**Kick-off: waterproof digital micro servo**

Our customer is a brand that sells spares for model cars and boats online. Its buyers want a micro servo that steers a car through puddles or works a boat's rudder. Most returns today are flooded, burnt out or stripped servos. We plan 30,000 a year.

**Performance**
- 6 kg·cm at 6 V, on a 4.8 to 6 V receiver supply. This is 59 N of side load on a 10 mm horn.
- 60° in 0.15 s or less at 6 V, unloaded.
- 130° of travel for pulses of 800 to 2200 µs.
- It holds 2 kg·cm for as long as a rudder needs it. A blocked linkage must not burn it out.
- IP67: 1 m of water for 30 minutes.

**What it must fit**
- A frame opening of 23 × 13 mm. Some frames take the servo from above, others from below, and there is no room beside the body for a lead.
- Two 4 mm posts, 27.2 mm apart. The output axis lies between them, 7.85 mm from one post.
- Horns with the 25-tooth, 5.9 mm spline and an M2.5 screw.
- Receiver pins 0.64 mm square at 2.54 mm pitch: ground, supply, signal, with supply in the middle.

**Size and mass**
- At most 35 mm over the mounting points and 33 mm from the shaft's tip to where the lead comes out.
- At most 16 g without the lead.

**Shipping, use and service**
- It goes out in a padded envelope and people lift it by its lead, so the lead and its seal must stand a 20 N pull.
- Owners must be able to change worn drive parts at home with a small screwdriver. We will sell the spares.

**Cost**
It retails at about €35, so the factory cost should stay under €9, packed. Processes and suppliers are open.

## Design

**What 6 kg·cm means inside a 13 mm slot**

6 kg·cm is 0.59 N·m. The speed target asks for at least 400°/s, or 67 rpm. A small brushed motor of 10 × 8 × 10 mm gives 3.0 mN·m stalled and about 26,000 rpm free, so the reduction has to be near 350 to 1.

The body must pass the 23 × 13 mm opening from either side. I make it 22.6 × 12.6 mm, which leaves 0.2 mm all round. Every wheel has to live within that width.

**Five meshes folded into a short body**

Four equal meshes would need 4.3 to 1 each. With a nine-tooth pinion at module 0.3 that is a 39-tooth wheel about 12.1 mm across, leaving 0.25 mm a side for wall and play. A finer module would shrink it, but the last mesh carries 127 N (0.59 N·m at 4.65 mm). I take five meshes: 9:21, 9:43, 9:31, 11:29 and 9:31, together 349 to 1.

Laid out in a row, their centres add up to 26.2 mm, longer than the body. So the train zigzags. The bottom and top gears turn on one 1 mm pin, and the centre gear turns on the output's own axis. Only the first gear has a pin of its own, set 2.9 mm off the centre line. The first two meshes are module 0.2 and the three loaded ones module 0.3, with 25° flanks for thick roots.

The top wheel has 29 teeth, not 31, for two reasons:
- A 31-tooth wheel, 9.7 mm across, would run into the first gear's pin. With 29 teeth it clears the pin by 0.27 mm.
- The two teeth go to the centre pinion, which has to fit round the spindle. With nine teeth its rim would be 0.2 mm; with eleven it is 0.53 mm.

**Torque and speed at the horn**

3.0 mN·m × 349 is 1.05 N·m without losses, so 0.59 N·m needs 56% efficiency. I estimate 65% with PTFE grease on teeth, bores and thrust faces. 26,000 rpm / 349 gives 60° in about 0.135 s, before drag.

**Steel teeth without cutting**

Each intermediate gear is a wheel with its pinion standing directly on it, which leaves a hob no room to run out. Cutting the two separately and pressing them together adds a joint around a pinion whose root is 2.8 mm across at most. Metal injection moulding makes both in one piece and suits 30,000 a year. Only the bores are cut afterwards. The intermediate gears are case-hardened 16MnCr5. The output gear stands out in the wet, so it is 420 stainless, hardened and passivated.

**Holding the output shaft against the horn**

The output gear carries wheel, shaft and spline in one piece. A spindle of 42CrMo4 is pressed 3.1 mm into its underside, giving one rigid shaft from horn to potentiometer.

Two ball bearings would be the usual wish. The upper one must pass a 5.9 mm spline, so it would be about 10 mm outside and leave at most 0.45 mm of plastic in the 10.9 mm boss. A turned bronze bush of 7.6 mm fits and costs less. At stall it sees up to about 200 N, or 28 MPa on 5.9 × 1.2 mm.

Below, a 1.5 × 6 × 2.5 mm ball bearing sits in the deck. With the horn at its worst angle it returns about 67 N: (59 N × 4.66 mm + 140 N × 1.92 mm) / 8.17 mm, the 140 N being the full tooth force. At 5.35 mm from the gear's underside that is 358 N·mm on the spindle's 1.73 mm journal, about 700 MPa. Quenched and tempered 42CrMo4 yields at 900 MPa or more, so a single stall won't bend it. Its fatigue under repeated stalls still needs a sum.

The gear pin's upper end pushes on the cover with about 90 N. A small bronze bush spreads that load into the plastic.

**A case in three layers**

The deck separates the greased gears above from the motor, potentiometer and board below. Both sides must be open for assembly, so the case has a middle part and two covers. Four 1.2 × 17 mm screws run up from the bottom cover into the top cover.

A milled aluminium middle would cool the motor better, but it costs machine time on every piece and adds mass. I mould all three parts. Nylon grows by a few tenths of a percent when wet, which on a 6 mm gear centre uses up the whole 0.02 mm tolerance. PBT with 30% glass hardly swells, so it is the case material.

**Where water could get in**

- Shaft: an O-ring of 0.6 mm cord above the bush, on the plain band below the spline.
- Upper seam: a 0.5 mm cord ring round the deck's lip, squeezed by 24%.
- Lower seam: a ring 1.0 mm high in a groove 0.75 mm deep.
- Horn screw: its hole is blind. Almost 0.5 mm of steel separates it from the spindle's socket.
- Case screws: lip and gasket cut across the corners, so the screws lie outside both seals and need none.
- Lead: there is no room at the sides, so it leaves through the floor in a nitrile grommet. Silicone bonds it in, which seals it and takes its pull into the case.

**Reading and driving the shaft**

The potentiometer sits under the bearing. Its rotor grips two flats on the spindle's tail, so gear play doesn't come between horn and wiper. The board lies in the bottom cover. Motor tags and potentiometer legs are soldered straight into it, without wires. The only cable is the three-core 26 AWG ribbon to the plug. It carries 1.6 A at stall; the plug is rated at 3 A.

**Assembly and gear changes**

1. Bearing and motor are glued into the middle case, and the two pins are pushed in.
2. Bottom gear, motor pinion, first, centre and top gears go straight down, then the output gear with its spindle.
3. The upper cord ring is laid round the lip, and the top cover goes on with its bushes and shaft seal.
4. Turned over, the servo takes the potentiometer, the board with its lead, the bottom cover, the screws and, last, the plug.

To change gears, the owner takes the servo out of its frame, takes off the horn, removes four screws and lifts the top cover. Output gear and spindle pull out by hand. The bottom gear lies under the motor pinion. With its pin drawn it slides 0.55 mm sideways and comes free.

**Check against the brief**

- 6 kg·cm at 6 V: to be tested. It depends on the train reaching 56%.
- 60° in 0.15 s: to be tested. The motor's free speed gives about 0.135 s, which leaves a tenth for drag and starting.
- 130° of travel: the mechanism allows it, and the potentiometer reads 220°. The pulse scaling is to be tested. There is no end stop, so the controller alone limits travel.
- Holding 2 kg·cm: to be tested. I estimate 0.3 A and a winding 40 K warmer.
- Blocked linkage: to be tested. After 2 s of stall the controller limits the winding to 0.5 W.
- Stripped teeth: not shown. The output wheel's fillets see about 900 MPa at stall; fatigue and knocks from a car's wheels must be calculated before release.
- IP67 and the 20 N lead pull: to be tested.
- Frame opening: met, 22.6 × 12.6 mm.
- Posts and output position: met, with open 4.1 mm notches at 27.2 mm and the output 7.85 mm from one.
- Horn and receiver plug: met, with the 25-tooth 5.9 mm spline, M2.5 thread and three poles at 2.54 mm, supply in the middle.
- Over the mounting points: met, 31 mm of 35.
- Shaft tip to lead exit: met, 29.35 mm of 33.
- Mass: met by calculation, 14 g of 16 without the lead.
- Home change of drive parts: met for the five moulded gears, with one screwdriver; missed for the motor pinion by itself, which is pressed on its shaft. The same screws hold the bottom cover, so the owner must keep it seated meanwhile. For a worn pinion we sell the complete lower half as a spare, from middle case and motor with its pinion to board, bottom cover and lead, and the owner moves gears, pins and top cover across to it. That spare will cost far more than a gear, and its price has to be worked out.
- €9: not costed. Moulded case parts, moulded gears, a single ball bearing and a board soldered straight to motor and potentiometer serve it, but parts, assembly and packing have yet to be priced.

The main weak spot is tooth wear. I estimate about 3,100 MPa on the last mesh's flanks at stall, too much for endless life. At module 0.4 the last wheel would be 12.9 mm across, wider than the body. Worn gears can be replaced, but this stays open: I have to establish how long the last mesh lasts and ask the customer what life it expects. If that falls short, its faces must be wider; the height limit leaves 3.65 mm.

design.py (build123d, millimetres) builds the pieces and their assembly, and ends with product, the parts list, where each made piece names the folder of its shop programs. Its other words: bodies: what moves as one, the first standing still; joins: how the copies of a body hold; joints: a tree, each at 0 in the pose drawn; after: joints that move first; couples: gears, screws, belts and cables; cables: drawn only; order: each copy with the way it comes from, and how far; show: about six seconds of the product at work; stands: false if it is held, hung or bolted down; mounted: what a wall, door or bench holds; comes_out: pulls right out; yearly: how many are made in a year; spec: the ratings, loads, sizes and flows of such a product; drives: what moves each axis; tools: tool points with their payload.

FILE: design.py
"""Waterproof digital micro servo, 6 kg cm: a three-part case, five steel spur meshes, motor, potentiometer and board.

Heights (_Z) count from the underside of the case. x runs along the case, with the output at the negative end.
"""
from collections import namedtuple
from math import acos, atan2, copysign, cos, degrees, pi, radians, sin, sqrt, tan

from build123d import *


# ---- Case
LENGTH, WIDTH, HEIGHT = 22.6, 12.6, 23.5
EDGE = 0.5  # corner radius and edge chamfer
DRAFT = 0.6
INSIDE_R = 0.3  # where walls meet a floor
SEAM_Z, DECK_Z = 3.1, 14.5
REBATE = 0.25  # shadow line at both seams
LIFT = 17

# ---- Gear train: module, teeth, profile shift, outside diameter, pressure angle, dedendum, backlash off each tooth
# The three loaded meshes have 25 degree flanks, for a thick root: 900 MPa in the output wheel's fillet at stall, 300 at the rated torque.
Gear = namedtuple("Gear", "module teeth shift d angle dedendum backlash", defaults=[20, 1.2, 0.02])
MAIN_WHEEL, MAIN_PINION = Gear(0.3, 31, -0.25, 9.7, 25, 1.2, 0.01), Gear(0.3, 9, 0.25, 3.42, 25, 1.15, 0.01)  # the third and the last mesh
TOP_WHEEL = Gear(0.3, 29, -0.3, 9.05, 25, 1.2, 0.01)  # gives two of its 31 teeth to the centre pinion
CENTRE_PINION = Gear(0.3, 11, 0.3, 4.05, 25, 1.1, 0.01)  # with them it has a 0.53 rim round the spindle
BOTTOM_WHEEL, FIRST_PINION = Gear(0.2, 43, -0.35, 8.82), Gear(0.2, 9, 0.35, 2.3)
FIRST_WHEEL, MOTOR_PINION = Gear(0.2, 21, -0.3, 4.44), Gear(0.2, 9, 0.3, 2.3)
SPLINE = Gear(0.23, 25, 0, 5.9, 30, 1.25)  # 25-tooth servo horn spline
ROOT_FILLET = 0.35  # in modules


def centres(a, b):
    return a.module * (a.teeth + b.teeth) / 2


def root_d(gear):
    return gear.module * (gear.teeth + 2 * (gear.shift - gear.dedendum))


OUTPUT_X = 5.55 - LENGTH / 2
PIN_X = OUTPUT_X + centres(MAIN_WHEEL, MAIN_PINION)
MOTOR_X = 5.35
FIRST_REACH, MOTOR_REACH = centres(BOTTOM_WHEEL, FIRST_PINION), centres(FIRST_WHEEL, MOTOR_PINION)
FIRST_ANGLE = -acos((FIRST_REACH**2 + (MOTOR_X - PIN_X) ** 2 - MOTOR_REACH**2) / (2 * FIRST_REACH * (MOTOR_X - PIN_X)))
FIRST_X, FIRST_Y = PIN_X + FIRST_REACH * cos(FIRST_ANGLE), FIRST_REACH * sin(FIRST_ANGLE)

PLAY, CLOSE_PLAY, UNIT_PLAY = 0.02, 0.015, 0.05  # running fits on the diameter: on the output's axis, on the pins, inside bought units
SLIP, PUSH = 0.02, 0.01  # on the diameter: glued seats; the spindle in its bearing, and the two pins, which are pushed into the deck and trapped by the cover
STEEL_PRESS, PLASTIC_PRESS, BUSH_PRESS = 0.01, 0.02, 0.04  # on the diameter; both bushes are knurled as well
END_PLAY = 0.02  # grease film at each thrust face
COVER_PLAY, WHEEL_PLAY = 0.12, 0.13  # under the cover: end float, and room round the wheels
BREAK, LEAD_IN = 0.1, 0.3
CENTRE_FACE, TOP_FACE, BOTTOM_FACE, FIRST_FACE, OUTPUT_FACE = 1.0, 1.1, 0.8, 0.9, 1.8
BOTTOM_WHEEL_Z, CENTRE_WHEEL_Z, TOP_WHEEL_Z, OUTPUT_WHEEL_Z = 14.8, 16.0, 17.25, 18.6
FIRST_WHEEL_Z = 16.0  # and the motor pinion, which is as wide
PAD_Z = BOTTOM_WHEEL_Z - END_PLAY  # thrust pads on the deck
TOP_PINION_Z = 20.45  # its upper end
TOP_GEAR_L = TOP_PINION_Z - TOP_WHEEL_Z
CENTRE_GEAR_L = OUTPUT_WHEEL_Z - END_PLAY - CENTRE_WHEEL_Z
BOTTOM_GEAR_L = TOP_WHEEL_Z - END_PLAY - BOTTOM_WHEEL_Z
FIRST_GEAR_L = FIRST_WHEEL_Z + FIRST_FACE - BOTTOM_WHEEL_Z
HUB_D, HUB_H = 2.7, CENTRE_WHEEL_Z - DECK_Z - END_PLAY  # the centre gear stands on the bearing's inner ring
PIN_D, GEAR_PIN_L, GEAR_PIN_Z = 1.0, 11, 11.1  # it ends short of its seat's floor in the cover
FIRST_PIN_D, FIRST_PIN_L = 0.8, 7  # it stands 0.27 clear of the top wheel's teeth
PIN_BUSH_D, PIN_BUSH_H, PIN_BUSH_Z = 2.2, 1.8, TOP_PINION_Z + COVER_PLAY  # spreads the gear pin's 90 N into the cover
PIN_BUSH_MOUTH = 0.2
SIDESTEP = 0.55  # with its pin drawn, the bottom gear slides this far out from under the motor pinion, to be changed

# ---- Output gear, spindle and their bearings
# The spindle is pressed into the gear for good: one rigid shaft from the horn to the potentiometer, which slides out of the centre gear and the bearing.
TIP_Z, SHAFT_D, TIP_CHAMFER = 27.25, SPLINE.d, 0.35
SPLINE_Z, RUN_OUT_Z = 24.9, 23.7  # grooves at full depth, and where they fade
SHOULDER_D, SHOULDER_H = 6.6, 0.2
SINK_D, COUNTERBORE_D, COUNTERBORE_H = 4.2, 3.1, 1.2
THREAD_D, THREAD_PITCH, THREAD_H, TAP_DRILL_H = 2.5, 0.45, 3.9, 4.7  # M2.5 horn screw, depths from the tip
SOCKET_D, SOCKET_H = 2.0, 3.1  # blind, so that no water passes from the horn screw's hole
SPINDLE_PRESS = 0.02  # on the diameter: the head, ground to h5, is tight in every socket that is reamed to H7 and then hardened
CENTRE_BORE = 1.75
SPINDLE_D, TAPER_H = CENTRE_BORE - PLAY, 0.5  # long tapers join its three diameters
TAIL_W, TAIL_Z, TAIL_TIP_D = 1.1, 8.7, 0.9  # two flats drive the potentiometer
BEARING_BORE, BEARING_D, BEARING_H = 1.5, 6, 2.5  # 601X, open
JOURNAL_D = BEARING_BORE - PUSH  # ground to h5, the spindle slides into the bearing's smallest bore
INNER_RING_D, OUTER_RING_BORE, BALL_D = 2.9, 4.8, 1.2
BEARING_Z = DECK_Z - BEARING_H
BUSH_D, BUSH_H = 7.6, 1.4
BUSH_Z = OUTPUT_WHEEL_Z + OUTPUT_FACE + SHOULDER_H + COVER_PLAY

# ---- Seals: nitrile rings, squeezed by a quarter
SQUEEZE = 0.24
CORD, SHAFT_CORD = 0.5, 0.6
GLAND = CORD * (1 - SQUEEZE)
GLAND_W = 1.25  # width of a gland, in cords
SHAFT_GLAND_D, SHAFT_GLAND_H = SHAFT_D + 2 * SHAFT_CORD * (1 - SQUEEZE), 0.8
SHAFT_HOLE_D = 6.1
GASKET_W, GASKET_H, GROOVE_W, GROOVE_H = 0.4, 1.0, 0.64, 0.75  # in the bottom seam

# ---- Outlines with cut corners: half length, half width, x + y along the cut, corner radius, more length at the output end
Octagon = namedtuple("Octagon", "x y cut radius nose", defaults=[0])
LIP = Octagon(10.4, 5.2, 12.8, 1.5, 0.3)  # the nose lies outside the wheels, so that the cover's register passes them unbroken
LIP_W, LIP_H, LIP_PLAY = 0.85, 1.1, 0.04
ROOM = Octagon(10.3, 5.2, 12.7, 1.2)  # inside the middle case at its open end; 0.1 clear of the motor at the deck
GASKET = Octagon(10.6, 5.5, 13.1, 1.5)
TRAY = Octagon(9.4, 4.8, 11.2, 0.8)  # inside the bottom cover
BOARD = Octagon(9.25, 4.65, 11.0, 0.7)

# ---- Screws: they lie outside both case seals and need no rings; drawn to 40 N each, a head presses its flat seat with 14 MPa
SCREW_X, SCREW_Y = 9.9, 4.9
SCREWS = [(i * SCREW_X, j * SCREW_Y) for i in (-1, 1) for j in (-1, 1)]
SCREW_D, SCREW_L, SCREW_PITCH, SCREW_THREAD_L = 1.2, 17, 0.4, 5
HEAD_D, HEAD_H = 2.3, 0.85
SCREW_HOLE_D = 1.3
PILOT_D, PILOT_H = 1.0, 4.4

# ---- Top cover
TAB_SPAN, TAB_H = 31, 2.5
MOUNT_PITCH, MOUNT_D, MOUNT_LIP_R = 27.2, 4.1, 0.25
ROOF_Z, SLOPE_X, SLOPE = 22.5, 3.3, 20
BOSS_D = 10.9
LOBE_X, LOBE_W, LOBE_Z = 0.55, 5, 23.3
DIMPLE_X, DIMPLE_D, DIMPLE_Z = 1.65, 2.2, 23.05
RIDGE_W, BLEND_R, ROUND = 2.5, 0.5, 0.2
ROOF_T = 1.1
BUSH_BOSS_D, PIN_BUSH_BOSS_D, PIN_BOSS_D, RIB = 9.4, 4, 2.6, 0.9
FIRST_BOSS_Z, FIRST_HOLE_Z, REGISTER_Z = 19, 20.7, 15.7  # the boss stays 0.5 above the top wheel at the end of its float
KEEPER_FROM, KEEPER_TO = 0.7, 1.55  # radii between which a pad keeps the first gear down, inside its teeth
LABEL_L, LABEL_W, LABEL_T, LABEL_START = 6.8, 10, 0.3, 0.8

# ---- Middle case, inside
DECK_T = 1.0
UNDER_DECK_Z = DECK_Z - DECK_T
SEAT_D, SEAT_Z = 7.8, 11.2  # bearing boss; the potentiometer lies against its face
CROSS_WALL_Z = 8
PAD_D = 2.2
FIRST_PAD_D = 1.4  # inside the first pinion's roots and clear of the bottom wheel's teeth

# ---- Bottom cover and grommet
RELIEF, RELIEF_Z = 3, 1.3
FLOOR_T, LEDGE_W, LEDGE_Z = 0.9, 0.5, 2.2
SPIGOT_L, SPIGOT_H, SPIGOT_X, SPIGOT_GAP = 3.4, 0.7, -7.6, 0.25  # the gap is to the motor
GROMMET_X, GROMMET_D, GROMMET_TIP_D, GROMMET_H = -5, 8.2, 6.2, 2.1
GROMMET_HOLE_D, GROMMET_NECK_D, BARB_D, BARB_H = 5.3, 5.8, 6.5, 0.7
GRIP_D, GRIP_WEB = 1.05, 0.4  # its passage for the ribbon

# ---- Motor, potentiometer and board
MOTOR_D, MOTOR_W, MOTOR_L, MOTOR_SHAFT_D = 10, 8, 10, 1.0
NOSE_D, NOSE_H, REAR_D, REAR_H = 3.5, 0.6, 3, 0.2
TAG_Y, TAG_W, TAG_T, TAG_L = 3.2, 0.7, 0.2, 1.8
POT_D, POT_H, POT_FLAT, POT_PILOT_D, POT_ROTOR_D = 8.6, 3, 3.8, 5.1, 3.6
POT_LEG_X, POT_LEG_W, POT_LEG_L, POT_PITCH = -2.35, 0.4, 6.5, 1.3  # its legs reach through the board
BOARD_T = 0.8
BOARD_Z = SEAM_Z - BOARD_T  # against four ribs of the middle case, 0.4 under the motor's nylon end cap
MOTOR_HOLE_D, LEAD_HOLE_D, POT_HOLE_D, REAR_HOLE_D = 1.0, 0.7, 0.7, 3.6

# ---- Lead and plug
CORE_D, CORE_PITCH = 1.25, 1.25  # 26 AWG ribbon
PLUG_L, PLUG_W, PLUG_T, PLUG_PITCH = 14, 7.9, 2.7, 2.54  # three-pole servo plug for 0.64 square pins
CONTACT_W, CONTACT_L = 1.6, 11

UP = (Align.CENTER, Align.CENTER, Align.MIN)
DOWN = (Align.CENTER, Align.CENTER, Align.MAX)


def octagon(size, grow=0):
    x, y, cut = size.x + grow, size.y + grow, size.cut + grow * sqrt(2)
    with BuildSketch() as outline:
        half = [(x, cut - x), (cut - y, y), (y - cut, y), (-x, cut - x)]
        corners = half + [(-u, -v) for u, v in half]
        Polygon(*[(u - size.nose, v - copysign(size.nose, v)) if u == -x else (u, v) for u, v in corners], align=None)
        fillet(outline.vertices(), max(size.radius + grow, 0.3))
    return outline.sketch


def plate(length, width, radius=0, at=(0, 0)):
    with BuildSketch() as outline:
        with Locations(at):
            RectangleRounded(length, width, radius) if radius else Rectangle(length, width)
    return outline.sketch


def disc(d, at=(0, 0)):
    with BuildSketch() as outline:
        with Locations(at):
            Circle(d / 2)
    return outline.sketch


def drafted(sketch, z0, z1, angle=DRAFT):
    """The sketch extruded from height z0 to z1, narrowing on the way by the draft angle."""
    prism = Solid.extrude(sketch.face().moved(Location((0, 0, z0))), (0, 0, z1 - z0))
    walls = [f for f in prism.faces() if abs(f.normal_at().Z) < 0.5]
    return prism.draft(walls, Plane((0, 0, z0), z_dir=(0, 0, z1 - z0)), angle)


def half_tooth(gear, r):
    """Half the angle that an involute tooth takes up at radius r."""
    pressure, base = radians(gear.angle), gear.module * gear.teeth / 2 * cos(radians(gear.angle))
    thickness = gear.module * (pi / 2 + 2 * gear.shift * tan(pressure)) - gear.backlash
    roll = acos(min(base / r, 1))
    return thickness / (gear.module * gear.teeth) + tan(pressure) - pressure - tan(roll) + roll


def toothed(gear):
    """Spur gear outline with rounded roots and a tooth on +x."""
    tip, root, rounding = gear.d / 2, root_d(gear) / 2, ROOT_FILLET * gear.module
    low = root + rounding
    foot = max(low, gear.module * gear.teeth / 2 * cos(radians(gear.angle)))
    radii = [foot + (tip - foot) * (k / 4) ** 1.5 for k in range(5)]
    pitch, bulge = 2 * pi / gear.teeth, rounding * (1 - sqrt(0.5))

    def point(r, angle):
        return (r * cos(angle), r * sin(angle))

    def flank(r, tooth, side, aside=0):
        return point(r, tooth * pitch + side * (half_tooth(gear, max(r, low)) + aside / r))

    with BuildSketch() as outline:
        with BuildLine():
            for k in range(gear.teeth):
                for side in (-1, 1):
                    Spline(*[flank(r, k, side) for r in radii])
                    if foot > low:
                        Line(flank(low, k, side), flank(foot, k, side))
                    ThreePointArc(flank(low, k, side), flank(root + bulge, k, side, bulge), flank(root, k, side, rounding))
                ThreePointArc(flank(tip, k, -1), point(tip, k * pitch), flank(tip, k, 1))
                ThreePointArc(flank(root, k, 1, rounding), point(root, (k + 0.5) * pitch), flank(root, k + 1, -1, rounding))
        make_face()
    return outline.sketch


def section(*points):
    """Half section in the XZ plane, as (radius, height), to be revolved about z."""
    with BuildSketch(Plane.XZ) as outline:
        Polygon(*points, align=None)
    return outline.sketch


def motor_outline(grow=0):
    with BuildSketch() as outline:
        Circle(MOTOR_D / 2 + grow)
        Rectangle(MOTOR_W + 2 * grow, 2 * MOTOR_D, mode=Mode.INTERSECT)
    return outline.sketch


def flatted(d, across):
    with BuildSketch() as outline:
        Circle(d / 2)
        Rectangle(2 * d, across, mode=Mode.INTERSECT)
    return outline.sketch


def roof_plane(below=0):
    """The sloping roof, x running down it, or a plane so far below it."""
    down = (cos(radians(SLOPE)), 0, -sin(radians(SLOPE)))
    return Plane((SLOPE_X, 0, ROOF_Z), x_dir=down, z_dir=(-down[2], 0, down[0])).offset(-below)


# ======== Case


def top_cover_skin():
    with BuildPart() as housing:
        add(drafted(plate(LENGTH, WIDTH), DECK_Z, ROOF_Z))
        split(bisect_by=roof_plane(), keep=Keep.BOTTOM)
        chamfer([e for e in housing.edges() if e.center().Z > DECK_Z + 1 and abs(e.center().X - SLOPE_X) > 0.1], EDGE)
    with BuildPart() as tabs:
        with BuildSketch() as plan:
            Rectangle(TAB_SPAN, WIDTH)
            with GridLocations(MOUNT_PITCH, 0, 2, 1):
                Circle(MOUNT_D / 2, mode=Mode.SUBTRACT)
            fillet([v for v in plan.vertices() if abs(v.X) > TAB_SPAN / 2 - 0.01 and abs(v.Y) < MOUNT_D / 2], MOUNT_LIP_R)
        add(drafted(plan.sketch, DECK_Z, DECK_Z + TAB_H), mode=Mode.REPLACE)
        chamfer([e for e in tabs.edges() if e.center().Z > DECK_Z + 1 and abs(e.center().Y) > WIDTH / 2 - EDGE], EDGE)
    with BuildPart() as lobe:
        with BuildSketch() as plan:
            SlotCenterPoint((LOBE_X - 1.5, 0), (LOBE_X, 0), LOBE_W)
        add(drafted(plan.sketch, ROOF_Z, LOBE_Z, 5), mode=Mode.REPLACE)
        fillet(lobe.edges().group_by(Axis.Z)[-1], ROUND)
    boss_z = ROOF_Z - EDGE - 0.1
    with BuildSketch() as crown:  # the boss's top, and the ridge that blends into it
        with Locations((OUTPUT_X, 0)):
            Circle(BOSS_D / 2 - (LOBE_Z - boss_z) * tan(radians(2)))
        SlotCenterPoint((PIN_X - 1.5, 0), (PIN_X, 0), RIDGE_W)
        fillet([v for v in crown.vertices() if OUTPUT_X < v.X < PIN_X - 0.1], BLEND_R)
    with BuildPart() as skin:
        add([housing.part, tabs.part, lobe.part])
        add(drafted(disc(BOSS_D, (OUTPUT_X, 0)), boss_z, LOBE_Z, 2))
        add(drafted(crown.sketch, LOBE_Z, HEIGHT, 45))
        add(drafted(disc(DIMPLE_D + 2 * ROUND, (DIMPLE_X, 0)), HEIGHT, DIMPLE_Z, 45), mode=Mode.SUBTRACT)
    return skin.part


def make_top_cover():
    """Register, glands and seats are all formed by the mould's core, whose pins are tuned until the gears' centres hold 0.02."""
    keeper_z = FIRST_WHEEL_Z + FIRST_FACE + COVER_PLAY
    with BuildPart() as room:
        with BuildSketch(Plane.XY.offset(DECK_Z)):  # the upper seal's gland, with a shoulder all round
            add(octagon(LIP, GLAND))
        extrude(amount=CORD * GLAND_W)
        add(drafted(octagon(LIP, GLAND + BREAK), DECK_Z, DECK_Z + 2 * BREAK, 45))  # leads the seal in
        with BuildSketch(Plane.XY.offset(DECK_Z)):  # locates on the lip
            add(octagon(LIP, LIP_PLAY))
        extrude(amount=REGISTER_Z - DECK_Z)
        add(drafted(octagon(LIP._replace(nose=0), -0.1), REGISTER_Z, ROOF_Z - ROOF_T, 0.5))
        for gear, x, y in ((MAIN_WHEEL, OUTPUT_X, 0), (FIRST_WHEEL, FIRST_X, FIRST_Y)):  # pockets for the wheels, wholly above and inside the register
            add(drafted(disc(gear.d + 2 * WHEEL_PLAY, (x, y)), REGISTER_Z, ROOF_Z - ROOF_T, 0.3))
        split(bisect_by=roof_plane(ROOF_T), keep=Keep.BOTTOM)
        with BuildSketch() as boss:
            with Locations((OUTPUT_X, 0)):
                Circle(BUSH_BOSS_D / 2)
                Rectangle(BUSH_BOSS_D, BUSH_BOSS_D, align=(Align.MAX, Align.CENTER))
        bosses = [
            (boss.sketch, BUSH_Z),
            (disc(PIN_BUSH_BOSS_D, (PIN_X, 0)), BUSH_Z),
            (disc(PIN_BOSS_D, (FIRST_X, FIRST_Y)), FIRST_BOSS_Z),
            (plate(RIB, 3, at=(FIRST_X, FIRST_Y - KEEPER_FROM - 1.5)), keeper_z + LEAD_IN),
        ]
        for outline, z in bosses:
            add(drafted(outline, z, ROOF_Z, -DRAFT), mode=Mode.SUBTRACT)
        add(drafted(plate(RIB, KEEPER_TO - KEEPER_FROM, at=(FIRST_X, FIRST_Y - (KEEPER_FROM + KEEPER_TO) / 2)), keeper_z + LEAD_IN, keeper_z, 5), mode=Mode.SUBTRACT)
    with BuildPart() as cover:
        add(top_cover_skin())
        add(room.part, mode=Mode.SUBTRACT)
        seat, gland, step_z, lip_z = BUSH_D / 2, SHAFT_GLAND_D / 2, BUSH_Z + BUSH_H, BUSH_Z + BUSH_H + SHAFT_GLAND_H
        with Locations((OUTPUT_X, 0, 0)):  # bush seat, seal gland and shaft hole
            bore = section((0, BUSH_Z), (seat + 0.15, BUSH_Z), (seat, BUSH_Z + LEAD_IN), (seat, step_z), (gland, step_z), (gland, lip_z),
                           (SHAFT_HOLE_D / 2, lip_z), (SHAFT_HOLE_D / 2, HEIGHT), (0, HEIGHT))
            add(Solid.revolve(bore.face(), 360, Axis.Z), mode=Mode.SUBTRACT)
        seats = [(PIN_X, 0, PIN_BUSH_D, BREAK, BUSH_Z, PIN_BUSH_Z + PIN_BUSH_H), (FIRST_X, FIRST_Y, FIRST_PIN_D + PUSH, LEAD_IN, FIRST_BOSS_Z, FIRST_HOLE_Z)]
        for x, y, d, lead_in, mouth, end in seats:
            with Locations(Plane((x, y, mouth), z_dir=(0, 0, -1))):
                CounterSinkHole(d / 2, d / 2 + lead_in, end - mouth, 75)
        with Locations(*[Plane((x, y, DECK_Z), z_dir=(0, 0, -1)) for x, y in SCREWS]):  # the long taper keeps the thread's pressure off the seal's wall
            CounterSinkHole(PILOT_D / 2, SCREW_D / 2 + 0.02, PILOT_H, 20)
    return cover.part


def make_middle_case():
    """Lip, bearing seat and pin holes are all formed by the mould's cavity, tuned like the top cover's core."""
    foot_z, head_z = SEAM_Z + REBATE, DECK_Z - REBATE
    with BuildPart() as room:
        add(drafted(octagon(ROOM), SEAM_Z, UNDER_DECK_Z, 0.5))
        fillet(room.edges().group_by(Axis.Z)[-1], INSIDE_R)
        with BuildSketch() as seat:
            with Locations((OUTPUT_X, 0)):
                Circle(SEAT_D / 2)
                Rectangle(SEAT_D, SEAT_D, align=(Align.MAX, Align.CENTER))
        wall_x = MOTOR_X - MOTOR_W / 2 - 0.15
        key_x = OUTPUT_X + POT_FLAT + 0.1
        bosses = [
            (seat.sketch, SEAT_Z),  # bearing boss
            (plate(RIB, WIDTH, at=(wall_x - RIB / 2, 0)), CROSS_WALL_Z),  # keys the motor by its flat
            (plate(wall_x - key_x - RIB / 2, PIN_BOSS_D, at=((wall_x + key_x - RIB / 2) / 2, 0)), SEAT_Z - 1),  # holds the gear pin and keys the potentiometer
            *[(plate(RIB, 2, at=(x, side * (POT_D / 2 + 1.12))), SEAM_Z) for x in (OUTPUT_X, wall_x - RIB) for side in (-1, 1)],  # guide the potentiometer and seat the board
        ]
        for outline, z in bosses:
            add(drafted(outline, z, DECK_Z, -0.5), mode=Mode.SUBTRACT)
    with BuildPart() as case:
        add(drafted(plate(LENGTH, WIDTH, EDGE), foot_z, head_z, 0.5))
        with BuildSketch(Plane.XY.offset(SEAM_Z)):
            RectangleRounded(LENGTH - 2 * REBATE, WIDTH - 2 * REBATE, EDGE)
        extrude(amount=REBATE)
        with BuildSketch(Plane.XY.offset(head_z)):
            RectangleRounded(LENGTH - 2 * REBATE, WIDTH - 2 * REBATE - 0.1, EDGE)
        extrude(amount=REBATE)
        with BuildSketch(Plane.XY.offset(DECK_Z)):
            add(octagon(LIP))
        extrude(amount=LIP_H)
        add(drafted(octagon(LIP, -LIP_W), DECK_Z, DECK_Z + LIP_H, -1), mode=Mode.SUBTRACT)
        chamfer(case.edges().group_by(Axis.Z)[-1], BREAK)
        with BuildSketch() as scallops:  # room for the bottom wheel
            SlotCenterPoint((PIN_X - SIDESTEP / 2, 0), (PIN_X, 0), BOTTOM_WHEEL.d + 0.4)
        add(drafted(scallops.sketch, DECK_Z, DECK_Z + LIP_H, -1), mode=Mode.SUBTRACT)
        add(room.part, mode=Mode.SUBTRACT)
        for x, y, d in ((PIN_X, 0, PAD_D), (FIRST_X, FIRST_Y, FIRST_PAD_D)):
            add(drafted(disc(d, (x, y)), DECK_Z, PAD_Z, 10))
        with Locations((OUTPUT_X, 0, DECK_Z)):
            CounterSinkHole((BEARING_D + SLIP) / 2, BEARING_D / 2 + 0.2, BEARING_H, 60)
            Hole((POT_PILOT_D + SLIP) / 2, DECK_Z - SEAT_Z)
        for x, y, d, end in ((PIN_X, 0, PIN_D, GEAR_PIN_Z), (FIRST_X, FIRST_Y, FIRST_PIN_D, UNDER_DECK_Z)):  # the first pin stands on the motor
            with Locations((x, y, PAD_Z)):
                CounterSinkHole((d + PUSH) / 2, d / 2 + BREAK, PAD_Z - end, 60)
        with Locations(Plane((MOTOR_X, 0, UNDER_DECK_Z), z_dir=(0, 0, -1))):
            CounterSinkHole((NOSE_D + SLIP) / 2, NOSE_D / 2 + 0.15, DECK_T, 60)  # centres the motor
        for x, y in SCREWS:
            add(drafted(disc(SCREW_HOLE_D, (x, y)), DECK_Z, SEAM_Z, -0.5), mode=Mode.SUBTRACT)
    return case.part


def bottom_cover_skin():
    with BuildPart() as skin:
        add(drafted(plate(LENGTH, WIDTH, EDGE + 0.1), SEAM_Z, 0))
        for x, y in SCREWS:  # reliefs for the screw heads
            corner = (x / SCREW_X * LENGTH / 2, y / SCREW_Y * WIDTH / 2)
            add(drafted(plate(2 * RELIEF, 2 * RELIEF, RELIEF / 2, corner), RELIEF_Z, -0.1, -3), mode=Mode.SUBTRACT)
        fillet(skin.edges().group_by(Axis.Z)[0], EDGE - 0.1)
    return skin.part


def make_bottom_cover():
    with BuildPart() as tray:
        add(drafted(octagon(TRAY._replace(cut=TRAY.cut - LEDGE_W * sqrt(2))), SEAM_Z, FLOOR_T))  # the corners stay as ledges that back the board
        fillet(tray.edges().group_by(Axis.Z)[0], INSIDE_R)
        add(drafted(octagon(TRAY), SEAM_Z, LEDGE_Z))
    with BuildPart() as cover:
        add(bottom_cover_skin())
        add(tray.part, mode=Mode.SUBTRACT)
        with BuildSketch(Plane.XY.offset(SEAM_Z)):  # groove for the gasket
            add(octagon(GASKET, GROOVE_W / 2))
            add(octagon(GASKET, -GROOVE_W / 2), mode=Mode.SUBTRACT)
        extrude(amount=-GROOVE_H, mode=Mode.SUBTRACT)
        with BuildSketch() as spigots:  # they locate in the middle case
            with Locations((SPIGOT_X, 0)):
                Rectangle(LENGTH, WIDTH, align=(Align.MAX, Align.CENTER))
            with Locations((LENGTH / 2, 0)):
                Rectangle(LENGTH / 2, SPIGOT_L)
            add(octagon(ROOM, -0.1), mode=Mode.INTERSECT)
            add(octagon(TRAY), mode=Mode.SUBTRACT)
            with Locations((MOTOR_X, 0)):
                Rectangle(MOTOR_W + 2 * SPIGOT_GAP, WIDTH, mode=Mode.SUBTRACT)
        for outline in spigots.faces():
            add(drafted(outline, SEAM_Z, SEAM_Z + SPIGOT_H, 1))
        chamfer([e for e in cover.edges().group_by(Axis.Z)[-1] if e.center().X > 0], LEAD_IN / 2)
        with Locations((GROMMET_X, 0, FLOOR_T)):
            Hole(GROMMET_HOLE_D / 2, FLOOR_T)
        with Locations(*[Plane((x, y, RELIEF_Z), z_dir=(0, 0, -1)) for x, y in SCREWS]):
            Hole(SCREW_HOLE_D / 2, SEAM_Z)
    return cover.part


def make_label():
    with BuildPart() as label:
        extrude(plate(LABEL_L, LABEL_W, EDGE), LABEL_T)
    return label.part


def make_grommet():
    with BuildPart() as grommet:
        revolve(section((0, -GROMMET_H), (GROMMET_TIP_D / 2, -GROMMET_H), (GROMMET_D / 2, -0.2), (GROMMET_D / 2, 0), (GROMMET_NECK_D / 2, 0), (GROMMET_NECK_D / 2, FLOOR_T),
                        (BARB_D / 2, FLOOR_T), (BARB_D / 2, FLOOR_T + 0.25), (GROMMET_HOLE_D / 2, FLOOR_T + BARB_H), (0, FLOOR_T + BARB_H)), Axis.Z)
        with BuildSketch():  # squeezes the ribbon, which is bonded in with silicone: that seals it and leads its pull into the case
            Rectangle(2 * CORE_PITCH, GRIP_WEB)
            with GridLocations(CORE_PITCH, 0, 3, 1):
                Circle(GRIP_D / 2)
        extrude(amount=GROMMET_H, both=True, mode=Mode.SUBTRACT)
    return grommet.part


# ======== Gears


def output_gear_body():
    top, shoulder = TIP_Z - OUTPUT_WHEEL_Z, OUTPUT_FACE + SHOULDER_H
    with BuildPart() as gear:
        extrude(toothed(MAIN_WHEEL), OUTPUT_FACE)
        revolve(section((0, OUTPUT_FACE), (SHOULDER_D / 2, OUTPUT_FACE), (SHOULDER_D / 2, shoulder), (SHAFT_D / 2, shoulder), (SHAFT_D / 2, top - TIP_CHAMFER),
                        (SHAFT_D / 2 - TIP_CHAMFER, top), (0, top)), Axis.Z)
        with PolarLocations(0, SPLINE.teeth, 180 / SPLINE.teeth):
            add(spline_groove(), mode=Mode.SUBTRACT)
        with Locations((0, 0, top)):
            CounterSinkHole(COUNTERBORE_D / 2, SINK_D / 2, COUNTERBORE_H, 90)
        with Locations(Plane.XY.reverse()):
            CounterSinkHole(SOCKET_D / 2, SOCKET_D / 2 + BREAK, SOCKET_H, 40)  # the spindle bottoms in it
    return gear.part


def make_output_gear():
    top, tap_drill = TIP_Z - OUTPUT_WHEEL_Z, THREAD_D - THREAD_PITCH
    with BuildPart() as gear:
        add(output_gear_body())
        revolve(section((0, top), (THREAD_D / 2, top), (THREAD_D / 2, top - THREAD_H), (tap_drill / 2, top - THREAD_H), (tap_drill / 2, top - TAP_DRILL_H),
                        (0, top - TAP_DRILL_H - tap_drill / 2 * tan(radians(20)))), Axis.Z, mode=Mode.SUBTRACT)
    return gear.part


def spline_groove():
    """One groove of the spline, along +x, fading out in an arc."""
    root, out = root_d(SPLINE) / 2, SHAFT_D / 2 + 0.05
    floor, mouth = (r * (pi / SPLINE.teeth - half_tooth(SPLINE, r)) for r in (root, out))
    full, depth = SPLINE_Z - OUTPUT_WHEEL_Z, SHAFT_D / 2 - root
    sweep_r = ((SPLINE_Z - RUN_OUT_Z) ** 2 + depth**2) / (2 * depth)
    with BuildPart() as groove:
        with BuildSketch(Plane.XY.offset(full)) as vee:
            Polygon((root, -floor), (out, -mouth), (out, mouth), (root, floor), align=None)
        extrude(amount=TIP_Z - SPLINE_Z)
        revolve(vee.sketch, Axis((root + sweep_r, 0, full), (0, -1, 0)), 45)
    return groove.part


def compound_gear(wheel, face, pinion, length, bore, hub_h=0):
    """Wheel and pinion in one piece, standing on the wheel or on a hub under it."""
    with BuildPart() as gear:
        extrude(toothed(wheel), face)
        extrude(toothed(pinion), length)
        if hub_h:
            Cylinder(HUB_D / 2, hub_h, align=DOWN)
        with Locations((0, 0, length)):
            CounterSinkHole(bore / 2, bore / 2 + BREAK, length + hub_h, 90)
        with Locations(Plane.XY.offset(-hub_h).reverse()):
            CounterSinkHole(bore / 2, bore / 2 + (BREAK if hub_h else LEAD_IN), length, 90)
    return gear.part


def make_top_gear():
    return compound_gear(TOP_WHEEL, TOP_FACE, MAIN_PINION, TOP_GEAR_L, PIN_D + CLOSE_PLAY)


def make_centre_gear():
    return compound_gear(MAIN_WHEEL, CENTRE_FACE, CENTRE_PINION, CENTRE_GEAR_L, CENTRE_BORE, HUB_H)


def make_bottom_gear():
    return compound_gear(BOTTOM_WHEEL, BOTTOM_FACE, MAIN_PINION, BOTTOM_GEAR_L, PIN_D + CLOSE_PLAY)


def make_first_gear():
    return compound_gear(FIRST_WHEEL, FIRST_FACE, FIRST_PINION, FIRST_GEAR_L, FIRST_PIN_D + CLOSE_PLAY)


def make_motor_pinion():
    with BuildPart() as pinion:
        extrude(toothed(MOTOR_PINION), FIRST_FACE)
        with Locations(Plane.XY.reverse()):
            CounterSinkHole((MOTOR_SHAFT_D - STEEL_PRESS) / 2, MOTOR_SHAFT_D / 2 + 0.05, FIRST_FACE, 60)
    return pinion.part


def spindle_outline():
    """(radius, height) from the tail up, with the deck at 0: bearing journal, centre gear's journal, and the head that is pressed into the gear."""
    tail, mouth, head = TAIL_Z - DECK_Z, OUTPUT_WHEEL_Z - DECK_Z, (SOCKET_D + SPINDLE_PRESS) / 2
    return [(TAIL_TIP_D / 2, tail), (JOURNAL_D / 2, tail + TAPER_H), (JOURNAL_D / 2, BREAK), (SPINDLE_D / 2, BREAK + TAPER_H), (SPINDLE_D / 2, mouth),
            (head, mouth + TAPER_H), (head, mouth + SOCKET_H - LEAD_IN), (head - BREAK, mouth + SOCKET_H)]


def make_output_spindle():
    outline = spindle_outline()
    bottom, top = outline[0][1], outline[-1][1]
    with BuildPart() as spindle:
        revolve(section((0, bottom), *outline, (0, top)), Axis.Z)
        with Locations(*[(0, side * (TAIL_W + 1) / 2, bottom) for side in (-1, 1)]):
            Box(SOCKET_D, 1, SEAT_Z - TAIL_Z, align=UP, mode=Mode.SUBTRACT)
    return spindle.part


def bush(outside, bore, height, mouth):
    """Knurled, for its seat in the cover"""
    with BuildPart() as sleeve:
        Cylinder(outside / 2, height, align=UP)
        chamfer(sleeve.edges().filter_by(GeomType.CIRCLE), BREAK)
        with Locations(Plane.XY.reverse()):
            CounterSinkHole(bore / 2, bore / 2 + mouth, height, 90)
        with Locations((0, 0, height)):
            CounterSinkHole(bore / 2, bore / 2 + BREAK, height, 90)
    return sleeve.part


def make_output_bush():
    return bush(BUSH_D + BUSH_PRESS, SHAFT_D + PLAY, BUSH_H, BREAK)


def make_pin_bush():
    return bush(PIN_BUSH_D + PLASTIC_PRESS, PIN_D + PUSH, PIN_BUSH_H, PIN_BUSH_MOUTH)


# ======== Electrics

LEAD_PADS = [(GROMMET_X + k * CORE_PITCH, 0) for k in (-1, 0, 1)]  # ground, supply, signal
POT_PADS = [(OUTPUT_X + POT_LEG_X, k * POT_PITCH) for k in (-1, 0, 1)]  # 4 V, wiper, ground
MOTOR_PADS = [(MOTOR_X, side * TAG_Y) for side in (-1, 1)]


def make_board():
    """Under the motor its upper side is bare laminate, with no track or via, and a hole clears the rear bearing"""
    with BuildPart() as board:
        extrude(octagon(BOARD), BOARD_T)
        for pads, d in ((LEAD_PADS, LEAD_HOLE_D), (POT_PADS, POT_HOLE_D), (MOTOR_PADS, MOTOR_HOLE_D), ([(MOTOR_X, 0)], REAR_HOLE_D)):
            with Locations(*pads):
                Hole(d / 2)
    return board.part


def make_motor_can():
    with BuildPart() as can:
        extrude(motor_outline(), -MOTOR_L)
        fillet(can.edges().filter_by(Axis.Z), 1)
        fillet(can.edges().group_by(Axis.Z)[-1], 0.3)
        Cylinder(NOSE_D / 2, NOSE_H, align=UP)
        with Locations((0, 0, -MOTOR_L)):
            Cylinder(REAR_D / 2, REAR_H, align=DOWN)  # rear bearing, open: an anvil backs the shaft while the pinion is pressed on
            with Locations((0, -TAG_Y), (0, TAG_Y)):
                Box(TAG_W, TAG_T, TAG_L, align=DOWN)
        with Locations((0, 0, NOSE_H)):
            Hole((MOTOR_SHAFT_D + UNIT_PLAY) / 2, NOSE_H + MOTOR_L + REAR_H)
        with Locations((0, 0, -0.9)):
            Cylinder(3.1, MOTOR_L - 2, align=DOWN, mode=Mode.SUBTRACT)  # between the magnets
    return can.part


def make_motor_rotor():
    with BuildPart() as rotor:
        with BuildSketch(Plane.XY.offset(-1.5)):  # three wound poles
            Circle(2.9)
            with PolarLocations(2.9, 3):
                Rectangle(3, 0.7, mode=Mode.SUBTRACT)
        extrude(amount=-5.5)
        with Locations((0, 0, -1)):
            Cylinder(1, MOTOR_L - 2.2, align=DOWN)  # spacer and commutator
        with Locations((0, 0, -MOTOR_L)):
            Cylinder(MOTOR_SHAFT_D / 2, FIRST_WHEEL_Z + FIRST_FACE - UNDER_DECK_Z + MOTOR_L, align=UP)
        chamfer(rotor.edges().group_by(Axis.Z)[-1], BREAK)
    return rotor.part


def make_pot_body():
    with BuildPart() as body:
        Cylinder(POT_D / 2, POT_H, align=DOWN)
        split(bisect_by=Plane.YZ.offset(POT_FLAT), keep=Keep.BOTTOM)
        chamfer(body.edges().group_by(Axis.Z)[-1], 0.3)
        Cylinder(POT_PILOT_D / 2, 0.6, align=UP)
        chamfer(body.edges().group_by(Axis.Z)[-1], 0.2)
        with Locations(*[(POT_LEG_X, y, -POT_H) for _, y in POT_PADS]):
            Box(TAG_T, POT_LEG_W, POT_LEG_L, align=DOWN)
        Hole((POT_ROTOR_D + UNIT_PLAY) / 2)
        with Locations((0, 0, -POT_H / 2)):
            Cylinder(POT_D / 2 - 1, 0.7, mode=Mode.SUBTRACT)  # room for the wiper
    return body.part


def make_pot_rotor():
    with BuildPart() as rotor:
        with Locations((0, 0, -0.1)):
            Cylinder(POT_ROTOR_D / 2, POT_H - 0.2, align=DOWN)
        with Locations((0, 0, -POT_H / 2)):
            Cylinder(POT_D / 2 - 1.2, 0.6)  # wiper carrier
        slot = flatted(BEARING_BORE + UNIT_PLAY, TAIL_W - PLASTIC_PRESS)  # grips the spindle's flats without backlash
        extrude(slot, -POT_H, mode=Mode.SUBTRACT)
        add(drafted(slot, -TAPER_H, 0, -40), mode=Mode.SUBTRACT)  # its funnel turns the rotor into line
    return rotor.part


def make_plug():
    with BuildPart() as plug:
        with BuildSketch(Plane.YZ) as face:
            Rectangle(PLUG_W, PLUG_T)
            chamfer(face.vertices().group_by(Axis.Y)[-1], 0.6)  # keys the plug
        extrude(amount=PLUG_L)
        with Locations(*[(0, k * PLUG_PITCH, 0) for k in (-1, 0, 1)]):
            Box(2 * (PLUG_L - 1), CONTACT_W, CONTACT_W, mode=Mode.SUBTRACT)
            Box(2 * PLUG_L, 0.9, 0.9, mode=Mode.SUBTRACT)
        with Locations(*[(PLUG_L / 2, k * PLUG_PITCH, 0) for k in (-1, 0, 1)]):
            Box(2.5, 1.2, PLUG_T, align=UP, mode=Mode.SUBTRACT)  # latch windows
    return plug.part


def make_contact():
    with BuildPart() as contact:
        Box(CONTACT_L, CONTACT_W, CONTACT_W, align=(Align.MIN, Align.CENTER, Align.CENTER))
        with Locations((PLUG_L / 2 - 2.6, 0, 0)):
            Box(1.2, 0.8, CONTACT_W / 2 + 0.35, align=UP)  # lance
        with Locations((CONTACT_L, 0, 0)):
            Box(12, 0.7, 0.7, mode=Mode.SUBTRACT)
    return contact.part


# ======== Standard parts


def make_bearing_inner():
    with BuildPart() as ring:
        Cylinder(INNER_RING_D / 2, BEARING_H, align=UP)
        Hole(BEARING_BORE / 2)
        with Locations((0, 0, BEARING_H / 2)):
            Torus((INNER_RING_D + OUTER_RING_BORE) / 4, BALL_D / 2 + 0.02, mode=Mode.SUBTRACT)
    return ring.part


def make_bearing_outer():
    """With its balls and cage."""
    race = (INNER_RING_D + OUTER_RING_BORE) / 4
    with BuildPart() as ring:
        Cylinder(BEARING_D / 2, BEARING_H, align=UP)
        chamfer(ring.edges().filter_by(GeomType.CIRCLE), BREAK)
        Hole(OUTER_RING_BORE / 2)
        with Locations((0, 0, BEARING_H / 2)):
            with PolarLocations(race, 7):
                Sphere(BALL_D / 2, rotation=(0, 0, 90))
        with BuildSketch(Plane.XY.offset(BEARING_H / 2 + 0.2)):
            Circle(race + 0.15)
            Circle(race - 0.15, mode=Mode.SUBTRACT)
        extrude(amount=0.4)
    return ring.part


def dowel(d, length):
    with BuildPart() as pin:
        Cylinder(d / 2, length, align=UP)
        for end in (0, -1):
            face = pin.faces().sort_by(Axis.Z)[end]
            chamfer(face.edges(), LEAD_IN / 2, LEAD_IN, reference=face)
    return pin.part


def make_gear_pin():
    return dowel(PIN_D, GEAR_PIN_L)


def make_first_pin():
    return dowel(FIRST_PIN_D, FIRST_PIN_L)


def make_case_screw():
    with BuildPart() as screw:
        Cylinder(HEAD_D / 2, HEAD_H, align=UP)
        fillet(screw.edges().group_by(Axis.Z)[-1], 0.4)
        Cylinder(SCREW_D / 2, SCREW_L, align=DOWN)
        chamfer(screw.edges().group_by(Axis.Z)[0], 0.2)
        with Locations((0, 0, HEAD_H)):
            Box(1.4, 0.3, 0.55, align=DOWN, mode=Mode.SUBTRACT)
            Box(0.3, 1.4, 0.55, align=DOWN, mode=Mode.SUBTRACT)
    return screw.part


def o_ring(bore, cord):
    with BuildPart() as ring:
        Torus((bore + cord) / 2, cord / 2)
    return ring.part


def make_shaft_seal():
    return o_ring(SHAFT_D - SHAFT_CORD * SQUEEZE, SHAFT_CORD)


def make_gasket():
    """A lathe-cut ring, as it lies in its groove."""
    with BuildPart() as gasket:
        with BuildSketch():
            add(octagon(GASKET, GASKET_W / 2))
            add(octagon(GASKET, -GASKET_W / 2), mode=Mode.SUBTRACT)
        extrude(amount=GASKET_H / 2, both=True)
    return gasket.part


def make_upper_seal():
    """An O-ring, as it lies round the lip."""
    path = octagon(LIP, GLAND / 2).face().outer_wire()
    with BuildPart() as ring:
        with BuildSketch(Plane(path @ 0, z_dir=path % 0)):
            Circle(CORD / 2)
        sweep(path=path)
    return ring.part


# ======== Assembly


def meshed(turn, driver, follower, toward):
    """How far the follower is turned for its gap to take the driver's tooth; it lies at the angle toward."""
    return toward + 180 - (180 - (toward - turn) * driver.teeth) / follower.teeth


OUTPUT_TURN = -120
TOP_TURN = meshed(OUTPUT_TURN, MAIN_WHEEL, MAIN_PINION, 0)
CENTRE_TURN = meshed(TOP_TURN, TOP_WHEEL, CENTRE_PINION, 180)
BOTTOM_TURN = meshed(CENTRE_TURN, MAIN_WHEEL, MAIN_PINION, 0)
FIRST_TURN = meshed(BOTTOM_TURN, BOTTOM_WHEEL, FIRST_PINION, degrees(FIRST_ANGLE))
MOTOR_TURN = meshed(FIRST_TURN, FIRST_WHEEL, MOTOR_PINION, degrees(atan2(-FIRST_Y, MOTOR_X - FIRST_X)))
PLUG_AT, PLUG_TURN = (-30, 9, PLUG_T / 2), 165


def spot(x=0, y=0, z=0):
    return [x, y, z + LIFT]


def at(x=0, y=0, z=0, turn=0, flip=False):
    return Location(spot(x, y, z), (0, 0, turn)) * Rotation(180 * flip, 0, 0)

plug_place = Location(PLUG_AT, (0, 0, PLUG_TURN))
contact_places = [plug_place * Location((PLUG_L - 1 - CONTACT_L, k * PLUG_PITCH, 0)) for k in (-1, 0, 1)]

if __name__ == "__main__":
    screw, contact = make_case_screw(), make_contact()
    assembly = Compound(children=[
        at() * make_middle_case(),  # Middle case-1
        at() * make_bottom_cover(),  # Bottom cover-1
        at() * make_top_cover(),  # Top cover-1
        at() * roof_plane().location * Location((LABEL_START + LABEL_L / 2, 0, 0)) * make_label(),  # Label-1
        at(GROMMET_X) * make_grommet(),  # Grommet-1
        at(OUTPUT_X, 0, OUTPUT_WHEEL_Z, OUTPUT_TURN) * make_output_gear(),  # Output gear-1
        at(OUTPUT_X, 0, DECK_Z, OUTPUT_TURN) * make_output_spindle(),  # Output spindle-1
        at(OUTPUT_X, 0, BUSH_Z) * make_output_bush(),  # Output bush-1
        at(PIN_X, 0, PIN_BUSH_Z) * make_pin_bush(),  # Pin bush-1
        at(PIN_X, 0, TOP_WHEEL_Z, TOP_TURN) * make_top_gear(),  # Top gear-1
        at(OUTPUT_X, 0, CENTRE_WHEEL_Z, CENTRE_TURN) * make_centre_gear(),  # Centre gear-1
        at(PIN_X, 0, BOTTOM_WHEEL_Z, BOTTOM_TURN) * make_bottom_gear(),  # Bottom gear-1
        at(FIRST_X, FIRST_Y, FIRST_WHEEL_Z + FIRST_FACE, FIRST_TURN, flip=True) * make_first_gear(),  # First gear-1
        at(MOTOR_X, 0, FIRST_WHEEL_Z, MOTOR_TURN) * make_motor_pinion(),  # Motor pinion-1
        at(PIN_X, 0, GEAR_PIN_Z) * make_gear_pin(),  # Gear pin-1
        at(FIRST_X, FIRST_Y, UNDER_DECK_Z) * make_first_pin(),  # First pin-1
        at(OUTPUT_X, 0, BEARING_Z) * make_bearing_inner(),  # Bearing inner ring-1
        at(OUTPUT_X, 0, BEARING_Z) * make_bearing_outer(),  # Bearing outer ring-1
        at(MOTOR_X, 0, UNDER_DECK_Z) * make_motor_can(),  # Motor can-1
        at(MOTOR_X, 0, UNDER_DECK_Z) * make_motor_rotor(),  # Motor rotor-1
        at(OUTPUT_X, 0, SEAT_Z) * make_pot_body(),  # Potentiometer body-1
        at(OUTPUT_X, 0, SEAT_Z, OUTPUT_TURN) * make_pot_rotor(),  # Potentiometer rotor-1
        at(0, 0, BOARD_Z) * make_board(),  # Board-1
        at(OUTPUT_X, 0, BUSH_Z + BUSH_H + SHAFT_GLAND_H / 2) * make_shaft_seal(),  # Shaft seal-1
        at(0, 0, DECK_Z + CORD / 2) * make_upper_seal(),  # Upper seal-1
        at(0, 0, SEAM_Z - GROOVE_H / 2) * make_gasket(),  # Gasket-1
        *[at(x, y, RELIEF_Z, flip=True) * screw for x, y in SCREWS],  # Case screw
        plug_place * make_plug(),  # Plug-1
        *[place * contact for place in contact_places],  # Contact
    ])


def copies(name, count):
    return [f"{name}-{k + 1}" for k in range(count)]


def hinge(name, body, x, y=0, **more):
    return {"name": name, "type": "hinge", "on": "case", "moves": body, "at": spot(x, y, DECK_Z), "axis": [0, 0, 1], **more}


def mesh(follows, drive, pinion_copy, wheel_copy, small, large):
    return {"follows": follows, "drive": drive, "ratio": -large.teeth / small.teeth, "between": [pinion_copy, wheel_copy]}


def lead_core(k, colour):
    """One core of the ribbon, from its pad down through the grommet to its contact."""
    x = GROMMET_X + k * CORE_PITCH
    end = contact_places[k + 1]
    away = [cos(radians(PLUG_TURN)), sin(radians(PLUG_TURN)), 0]
    bend = [(-7.5, 1.3, -6.4, (-0.6, 0.3, -0.7), (0.7, -0.35, -0.6)), (-14.6, 4.4, -11.5, (-0.8, 0.35, -0.45), (0.35, -0.45, -0.8)), (-22, 6.9, -14.6, (-0.93, 0.27, -0.25), (-0.1, -0.9, -0.4))]
    return {"d": CORE_D, "finish": colour, "through": [
        ["case", spot(x, 0, BOARD_Z), [0, 0, -1]], ["case", spot(x, 0, -GROMMET_H), [0, 0, -1]],
        *[["case", list(Vector(spot(u, v, w)) + Vector(across).normalized() * k * CORE_PITCH), list(way)] for u, v, w, way, across in bend],
        ["case", list((end * Location((-2, 0, 0))).position), away], ["case", list(end.position), away]]}


BLUE, CASE_RESIN = "#3a74ee plastic", "PBT-GF30"
GEAR_STEEL, OUTPUT_STEEL, GEAR_LOOK = "case-hardening steel 16MnCr5", "stainless steel 420", "#7d765e steel"  # the output gear stands out in the wet
MOTOR = "brushed DC motor 1010, three poles, 6 V 1.6 A stall, 26000 rpm, 3.0 mN m"
POT = "rotary potentiometer 8.6 x 3 with board legs, 5k linear over 220 degrees, hollow rotor, no stop"
BEARING = "ball bearing 601X open, 1.5 x 6 x 2.5"
GREASE = "synthetic grease with PTFE, NLGI 1, friction 0.10: on all teeth, bores, thrust faces, the output bush and the shaft seal"
PLUG = "servo plug, 3 poles at 2.54, with crimp contacts, 3 A"
TRAVEL = 65
GEARS = ["Top gear", "Centre gear", "Bottom gear", "First gear"]
ABOVE, BELOW = [0, 0, 1], [0, 0, -1]
SCREW_JOINTS = [f"screw {k + 1}" for k in range(4)]
COVER_OFF, RELEASED = 13, 10 * 360  # the cover lifts off to grease or change the gears, once its screws are backed out
UNSCREWED = RELEASED + COVER_OFF / SCREW_PITCH * 360

product = {
    "name": "Waterproof digital micro servo",
    "yearly": 30000,
    "pieces": {
        "Middle case": {"folder": "middle_case", "material": CASE_RESIN, "finish": BLUE},
        "Bottom cover": {"folder": "bottom_cover", "material": CASE_RESIN, "finish": BLUE},
        "Top cover": {"folder": "top_cover", "material": CASE_RESIN, "finish": BLUE},
        "Label": {"folder": "label", "material": "PET", "finish": "#d9d9d6 plastic"},
        "Grommet": {"folder": "grommet", "material": "rubber NBR", "finish": "black rubber"},
        "Output gear": {"folder": "output_gear", "material": OUTPUT_STEEL, "finish": GEAR_LOOK},
        **{name: {"folder": name.lower().replace(" ", "_"), "material": GEAR_STEEL, "finish": GEAR_LOOK} for name in GEARS},
        "Output spindle": {"folder": "output_spindle", "material": "alloy steel 42CrMo4", "finish": "blackened steel"},
        "Output bush": {"folder": "output_bush", "material": "phosphor bronze", "finish": "bronze"},
        "Pin bush": {"folder": "pin_bush", "material": "phosphor bronze", "finish": "bronze"},
        "Board": {"folder": "board", "material": "FR4", "finish": "green plastic"},
        "Motor pinion": {"bought": "press-on motor pinion, module 0.2, 9 teeth, for a 1 mm shaft", "material": "steel", "finish": GEAR_LOOK},
        "Gear pin": {"bought": "hardened and ground pin, 1 h5 x 11, tapered ends", "material": "bearing steel 100Cr6, hardened and ground", "finish": "steel"},
        "First pin": {"bought": "hardened and ground pin, 0.8 h5 x 7, tapered ends", "material": "bearing steel 100Cr6, hardened and ground", "finish": "steel"},
        "Bearing inner ring": {"bought": BEARING, "material": "bearing steel", "finish": "steel", "grams": 0.08},
        "Bearing outer ring": {"bought": BEARING, "material": "bearing steel", "finish": "steel", "grams": 0.23},
        "Motor can": {"bought": MOTOR, "material": "steel, nickel plated, with a nylon end cap", "finish": "nickel", "grams": 2.3},
        "Motor rotor": {"bought": MOTOR, "material": "steel and copper", "finish": "copper", "grams": 1.0},
        "Potentiometer body": {"bought": POT, "material": "PBT, carbon track, tinned brass legs", "finish": "black plastic", "grams": 0.25},
        "Potentiometer rotor": {"bought": POT, "material": "PBT", "finish": "white plastic", "grams": 0.05},
        "Shaft seal": {"bought": "O-ring 5.7 x 0.6", "material": "rubber NBR", "finish": "black rubber"},
        "Upper seal": {"bought": "O-ring 17.5 x 0.5", "material": "rubber NBR", "finish": "black rubber"},
        "Gasket": {"bought": "lathe-cut sealing ring, bore 17.5, wall 0.4, height 1", "material": "rubber NBR", "finish": "black rubber"},
        "Case screw": {"bought": "thread-forming pan head screw 1.2 x 17, cross recess", "material": "stainless steel", "finish": "blackened steel",
                       "threads": [{"male": True, "d": SCREW_D, "pitch": -SCREW_PITCH, "from": [0, 0, SCREW_THREAD_L - SCREW_L], "to": [0, 0, -SCREW_L]}]},
        "Plug": {"bought": PLUG, "material": "PA6", "finish": "black plastic", "grams": 0.2},
        "Contact": {"bought": PLUG, "material": "brass, gold plated", "finish": "gold", "grams": 0.05},
    },
    "bodies": {
        "case": ["Middle case-1"],
        "output": ["Output gear-1", "Output spindle-1", "Bearing inner ring-1", "Potentiometer rotor-1"],
        "top gear": ["Top gear-1"],
        "centre gear": ["Centre gear-1"],
        "bottom gear": ["Bottom gear-1"],
        "first gear": ["First gear-1"],
        "rotor": ["Motor rotor-1", "Motor pinion-1"],
        "cover": ["Top cover-1", "Label-1", "Output bush-1", "Pin bush-1", "Shaft seal-1"],
        **{name: [copy] for name, copy in zip(SCREW_JOINTS, copies("Case screw", 4))},
    },
    "joins": [
        ["Output gear-1", "Output spindle-1", "press"],
        ["Potentiometer rotor-1", "Output spindle-1", "press"],  # about 15 N by hand
        ["Motor pinion-1", "Motor rotor-1", "press"], ["Bearing outer ring-1", "Middle case-1", "glue"],
        ["Output bush-1", "Top cover-1", "press"], ["Pin bush-1", "Top cover-1", "press"],
        ["Label-1", "Top cover-1", "glue"], ["Grommet-1", "Bottom cover-1", "snap"],
        ["Motor can-1", "Middle case-1", "glue"], ["Potentiometer body-1", "Middle case-1", "glue"],
        ["Motor can-1", "Board-1", "solder"], ["Potentiometer body-1", "Board-1", "solder"],
    ],
    "joints": [
        hinge("output", "output", OUTPUT_X, range=[-TRAVEL, TRAVEL]),
        hinge("top gear", "top gear", PIN_X),
        hinge("centre gear", "centre gear", OUTPUT_X),
        hinge("bottom gear", "bottom gear", PIN_X),
        hinge("first gear", "first gear", FIRST_X, FIRST_Y),
        hinge("rotor", "rotor", MOTOR_X),
        {"name": "cover", "type": "slide", "on": "case", "moves": "cover", "at": spot(OUTPUT_X, 0, DECK_Z), "axis": ABOVE, "range": [0, COVER_OFF], "comes_out": True,
         "after": dict.fromkeys(SCREW_JOINTS, UNSCREWED)},
        *[{"name": name, "type": "screw", "on": "cover", "moves": name, "at": spot(x, y, RELIEF_Z), "axis": BELOW, "pitch": SCREW_PITCH, "range": [0, UNSCREWED], "comes_out": True}
          for name, (x, y) in zip(SCREW_JOINTS, SCREWS)],
    ],
    "couples": [
        mesh("top gear", "output", "Top gear-1", "Output gear-1", MAIN_PINION, MAIN_WHEEL),
        mesh("centre gear", "top gear", "Centre gear-1", "Top gear-1", CENTRE_PINION, TOP_WHEEL),
        mesh("bottom gear", "centre gear", "Bottom gear-1", "Centre gear-1", MAIN_PINION, MAIN_WHEEL),
        mesh("first gear", "bottom gear", "First gear-1", "Bottom gear-1", FIRST_PINION, BOTTOM_WHEEL),
        mesh("rotor", "first gear", "Motor pinion-1", "First gear-1", MOTOR_PINION, FIRST_WHEEL),
    ],
    # Holding the rated 0.2 N m takes 0.3 A at most, 0.35 W, which warms the winding by 40 K; moving against it takes 1 W, for up to half of the time.
    "drives": [{"joint": "output", "by": ["Motor can-1", "Motor rotor-1"], "rated": 0.2, "peak": 0.59, "speed": 444, "brake": False}],
    "tools": [{"on": "Output gear-1", "at": spot(OUTPUT_X, 0, TIP_Z), "payload_kg": 6}],
    # Supply rail: 4.8 to 6 V from the receiver, 1.6 A at stall, on the red and brown cores (26 AWG, 2.2 A; plug 3 A).
    # Logic rail: 4 V, 5 mA, from the regulator on the board; it feeds the controller, the bridge's gates and the potentiometer.
    # Motor: a bridge of four 12 A transistors on the board, into which its two tags are soldered. There is no brake.
    # Overload: the controller sums the winding's heat from drive and speed, and after 2 s of stall holds it to 0.5 W until the shaft is free.
    # Potentiometer: its three legs are soldered into the board, the wiper to the controller's 10-bit input.
    # Command: pulses of 800 to 2200 us on the orange core. There is no stop button: taking the supply away stops it.
    "cables": [lead_core(k, colour) for k, colour in zip((-1, 0, 1), ("#3d2f28 plastic", "#c21f30 plastic", "#f58f3c plastic"))],
    "order": [
        {"put": ["Middle case-1"]},
        {"put": ["Bearing outer ring-1", "Bearing inner ring-1"], "from": ABOVE, "travel": 6},
        {"put": ["Motor can-1", "Motor rotor-1"], "from": BELOW, "travel": 16},
        {"put": ["Gear pin-1", "First pin-1"], "from": ABOVE, "travel": 10},
        # Every gear goes straight down, greased. An anvil backs the motor's shaft for the pinion.
        {"put": ["Bottom gear-1"], "from": ABOVE, "travel": 10},
        {"put": ["Motor pinion-1"], "from": ABOVE, "travel": 8},
        {"put": ["First gear-1"], "from": ABOVE, "travel": 10},
        # A sprung pin of the fixture rises through the bearing and centres the centre gear, until the spindle pushes it back.
        {"put": ["Centre gear-1"], "from": ABOVE, "travel": 10},
        {"put": ["Top gear-1"], "from": ABOVE, "travel": 10},
        {"group": "output", "steps": [{"put": ["Output gear-1"]}, {"put": ["Output spindle-1"], "from": BELOW, "travel": 5}]},
        {"put": ["@output"], "from": ABOVE, "travel": 15},
        {"put": ["Upper seal-1"], "from": ABOVE, "travel": 15},
        {"group": "top", "steps": [{"put": ["Top cover-1"]}, {"put": ["Shaft seal-1"], "from": BELOW, "travel": 10}, {"put": ["Output bush-1", "Pin bush-1"], "from": BELOW, "travel": 10},
                                   {"put": ["Label-1"], "from": ABOVE, "travel": 5}]},
        {"put": ["@top"], "from": ABOVE, "travel": 15},
        # Turned over, to stand on the spline: the spindle's flats are in sight as the potentiometer, set to mid travel, is pushed onto them.
        {"put": ["Potentiometer body-1", "Potentiometer rotor-1"], "from": BELOW, "travel": 12},
        # The board, its lead soldered in, drops over five stiff legs onto its ribs; they are soldered in one plane, while cover and grommet wait far down the lead.
        {"put": ["Board-1"], "from": BELOW, "travel": 5},
        {"group": "bottom", "steps": [{"put": ["Bottom cover-1"]}, {"put": ["Grommet-1"], "from": BELOW, "travel": 5}, {"put": ["Gasket-1"], "from": ABOVE, "travel": 4}]},
        {"put": ["@bottom"], "from": BELOW, "travel": 6},  # the grommet slides home on wet silicone
        {"put": copies("Case screw", 4), "from": BELOW, "travel": 20},
        {"put": ["Plug-1", *copies("Contact", 3)], "from": ABOVE, "travel": 5},
    ],
    "show": [
        {"move": {"output": TRAVEL}, "seconds": 0.6}, {"move": {"output": -TRAVEL}, "seconds": 1},
        {"move": dict.fromkeys(SCREW_JOINTS, RELEASED), "seconds": 0.5}, {"move": {"cover": COVER_OFF, **dict.fromkeys(SCREW_JOINTS, UNSCREWED)}, "seconds": 0.7},
        {"move": {"output": TRAVEL}, "seconds": 2.2}, {"move": {"output": 0}, "seconds": 1.2},
    ],
    "stands": False,
    "mounted": ["Top cover-1"],
    "spec": {"grams": 14, "volts": 6, "watts": 9.6, "ip": 67, "grease": GREASE, "mates": [["Output gear-1", "M2.5"]],
             "loads": [{"joint": "output", "newton_metres": 0.59}, {"on": "Output gear-1", "newtons": 59, "way": [0, 1, 0], "at": spot(OUTPUT_X, 0, (SPLINE_Z + TIP_Z) / 2)}]},
}
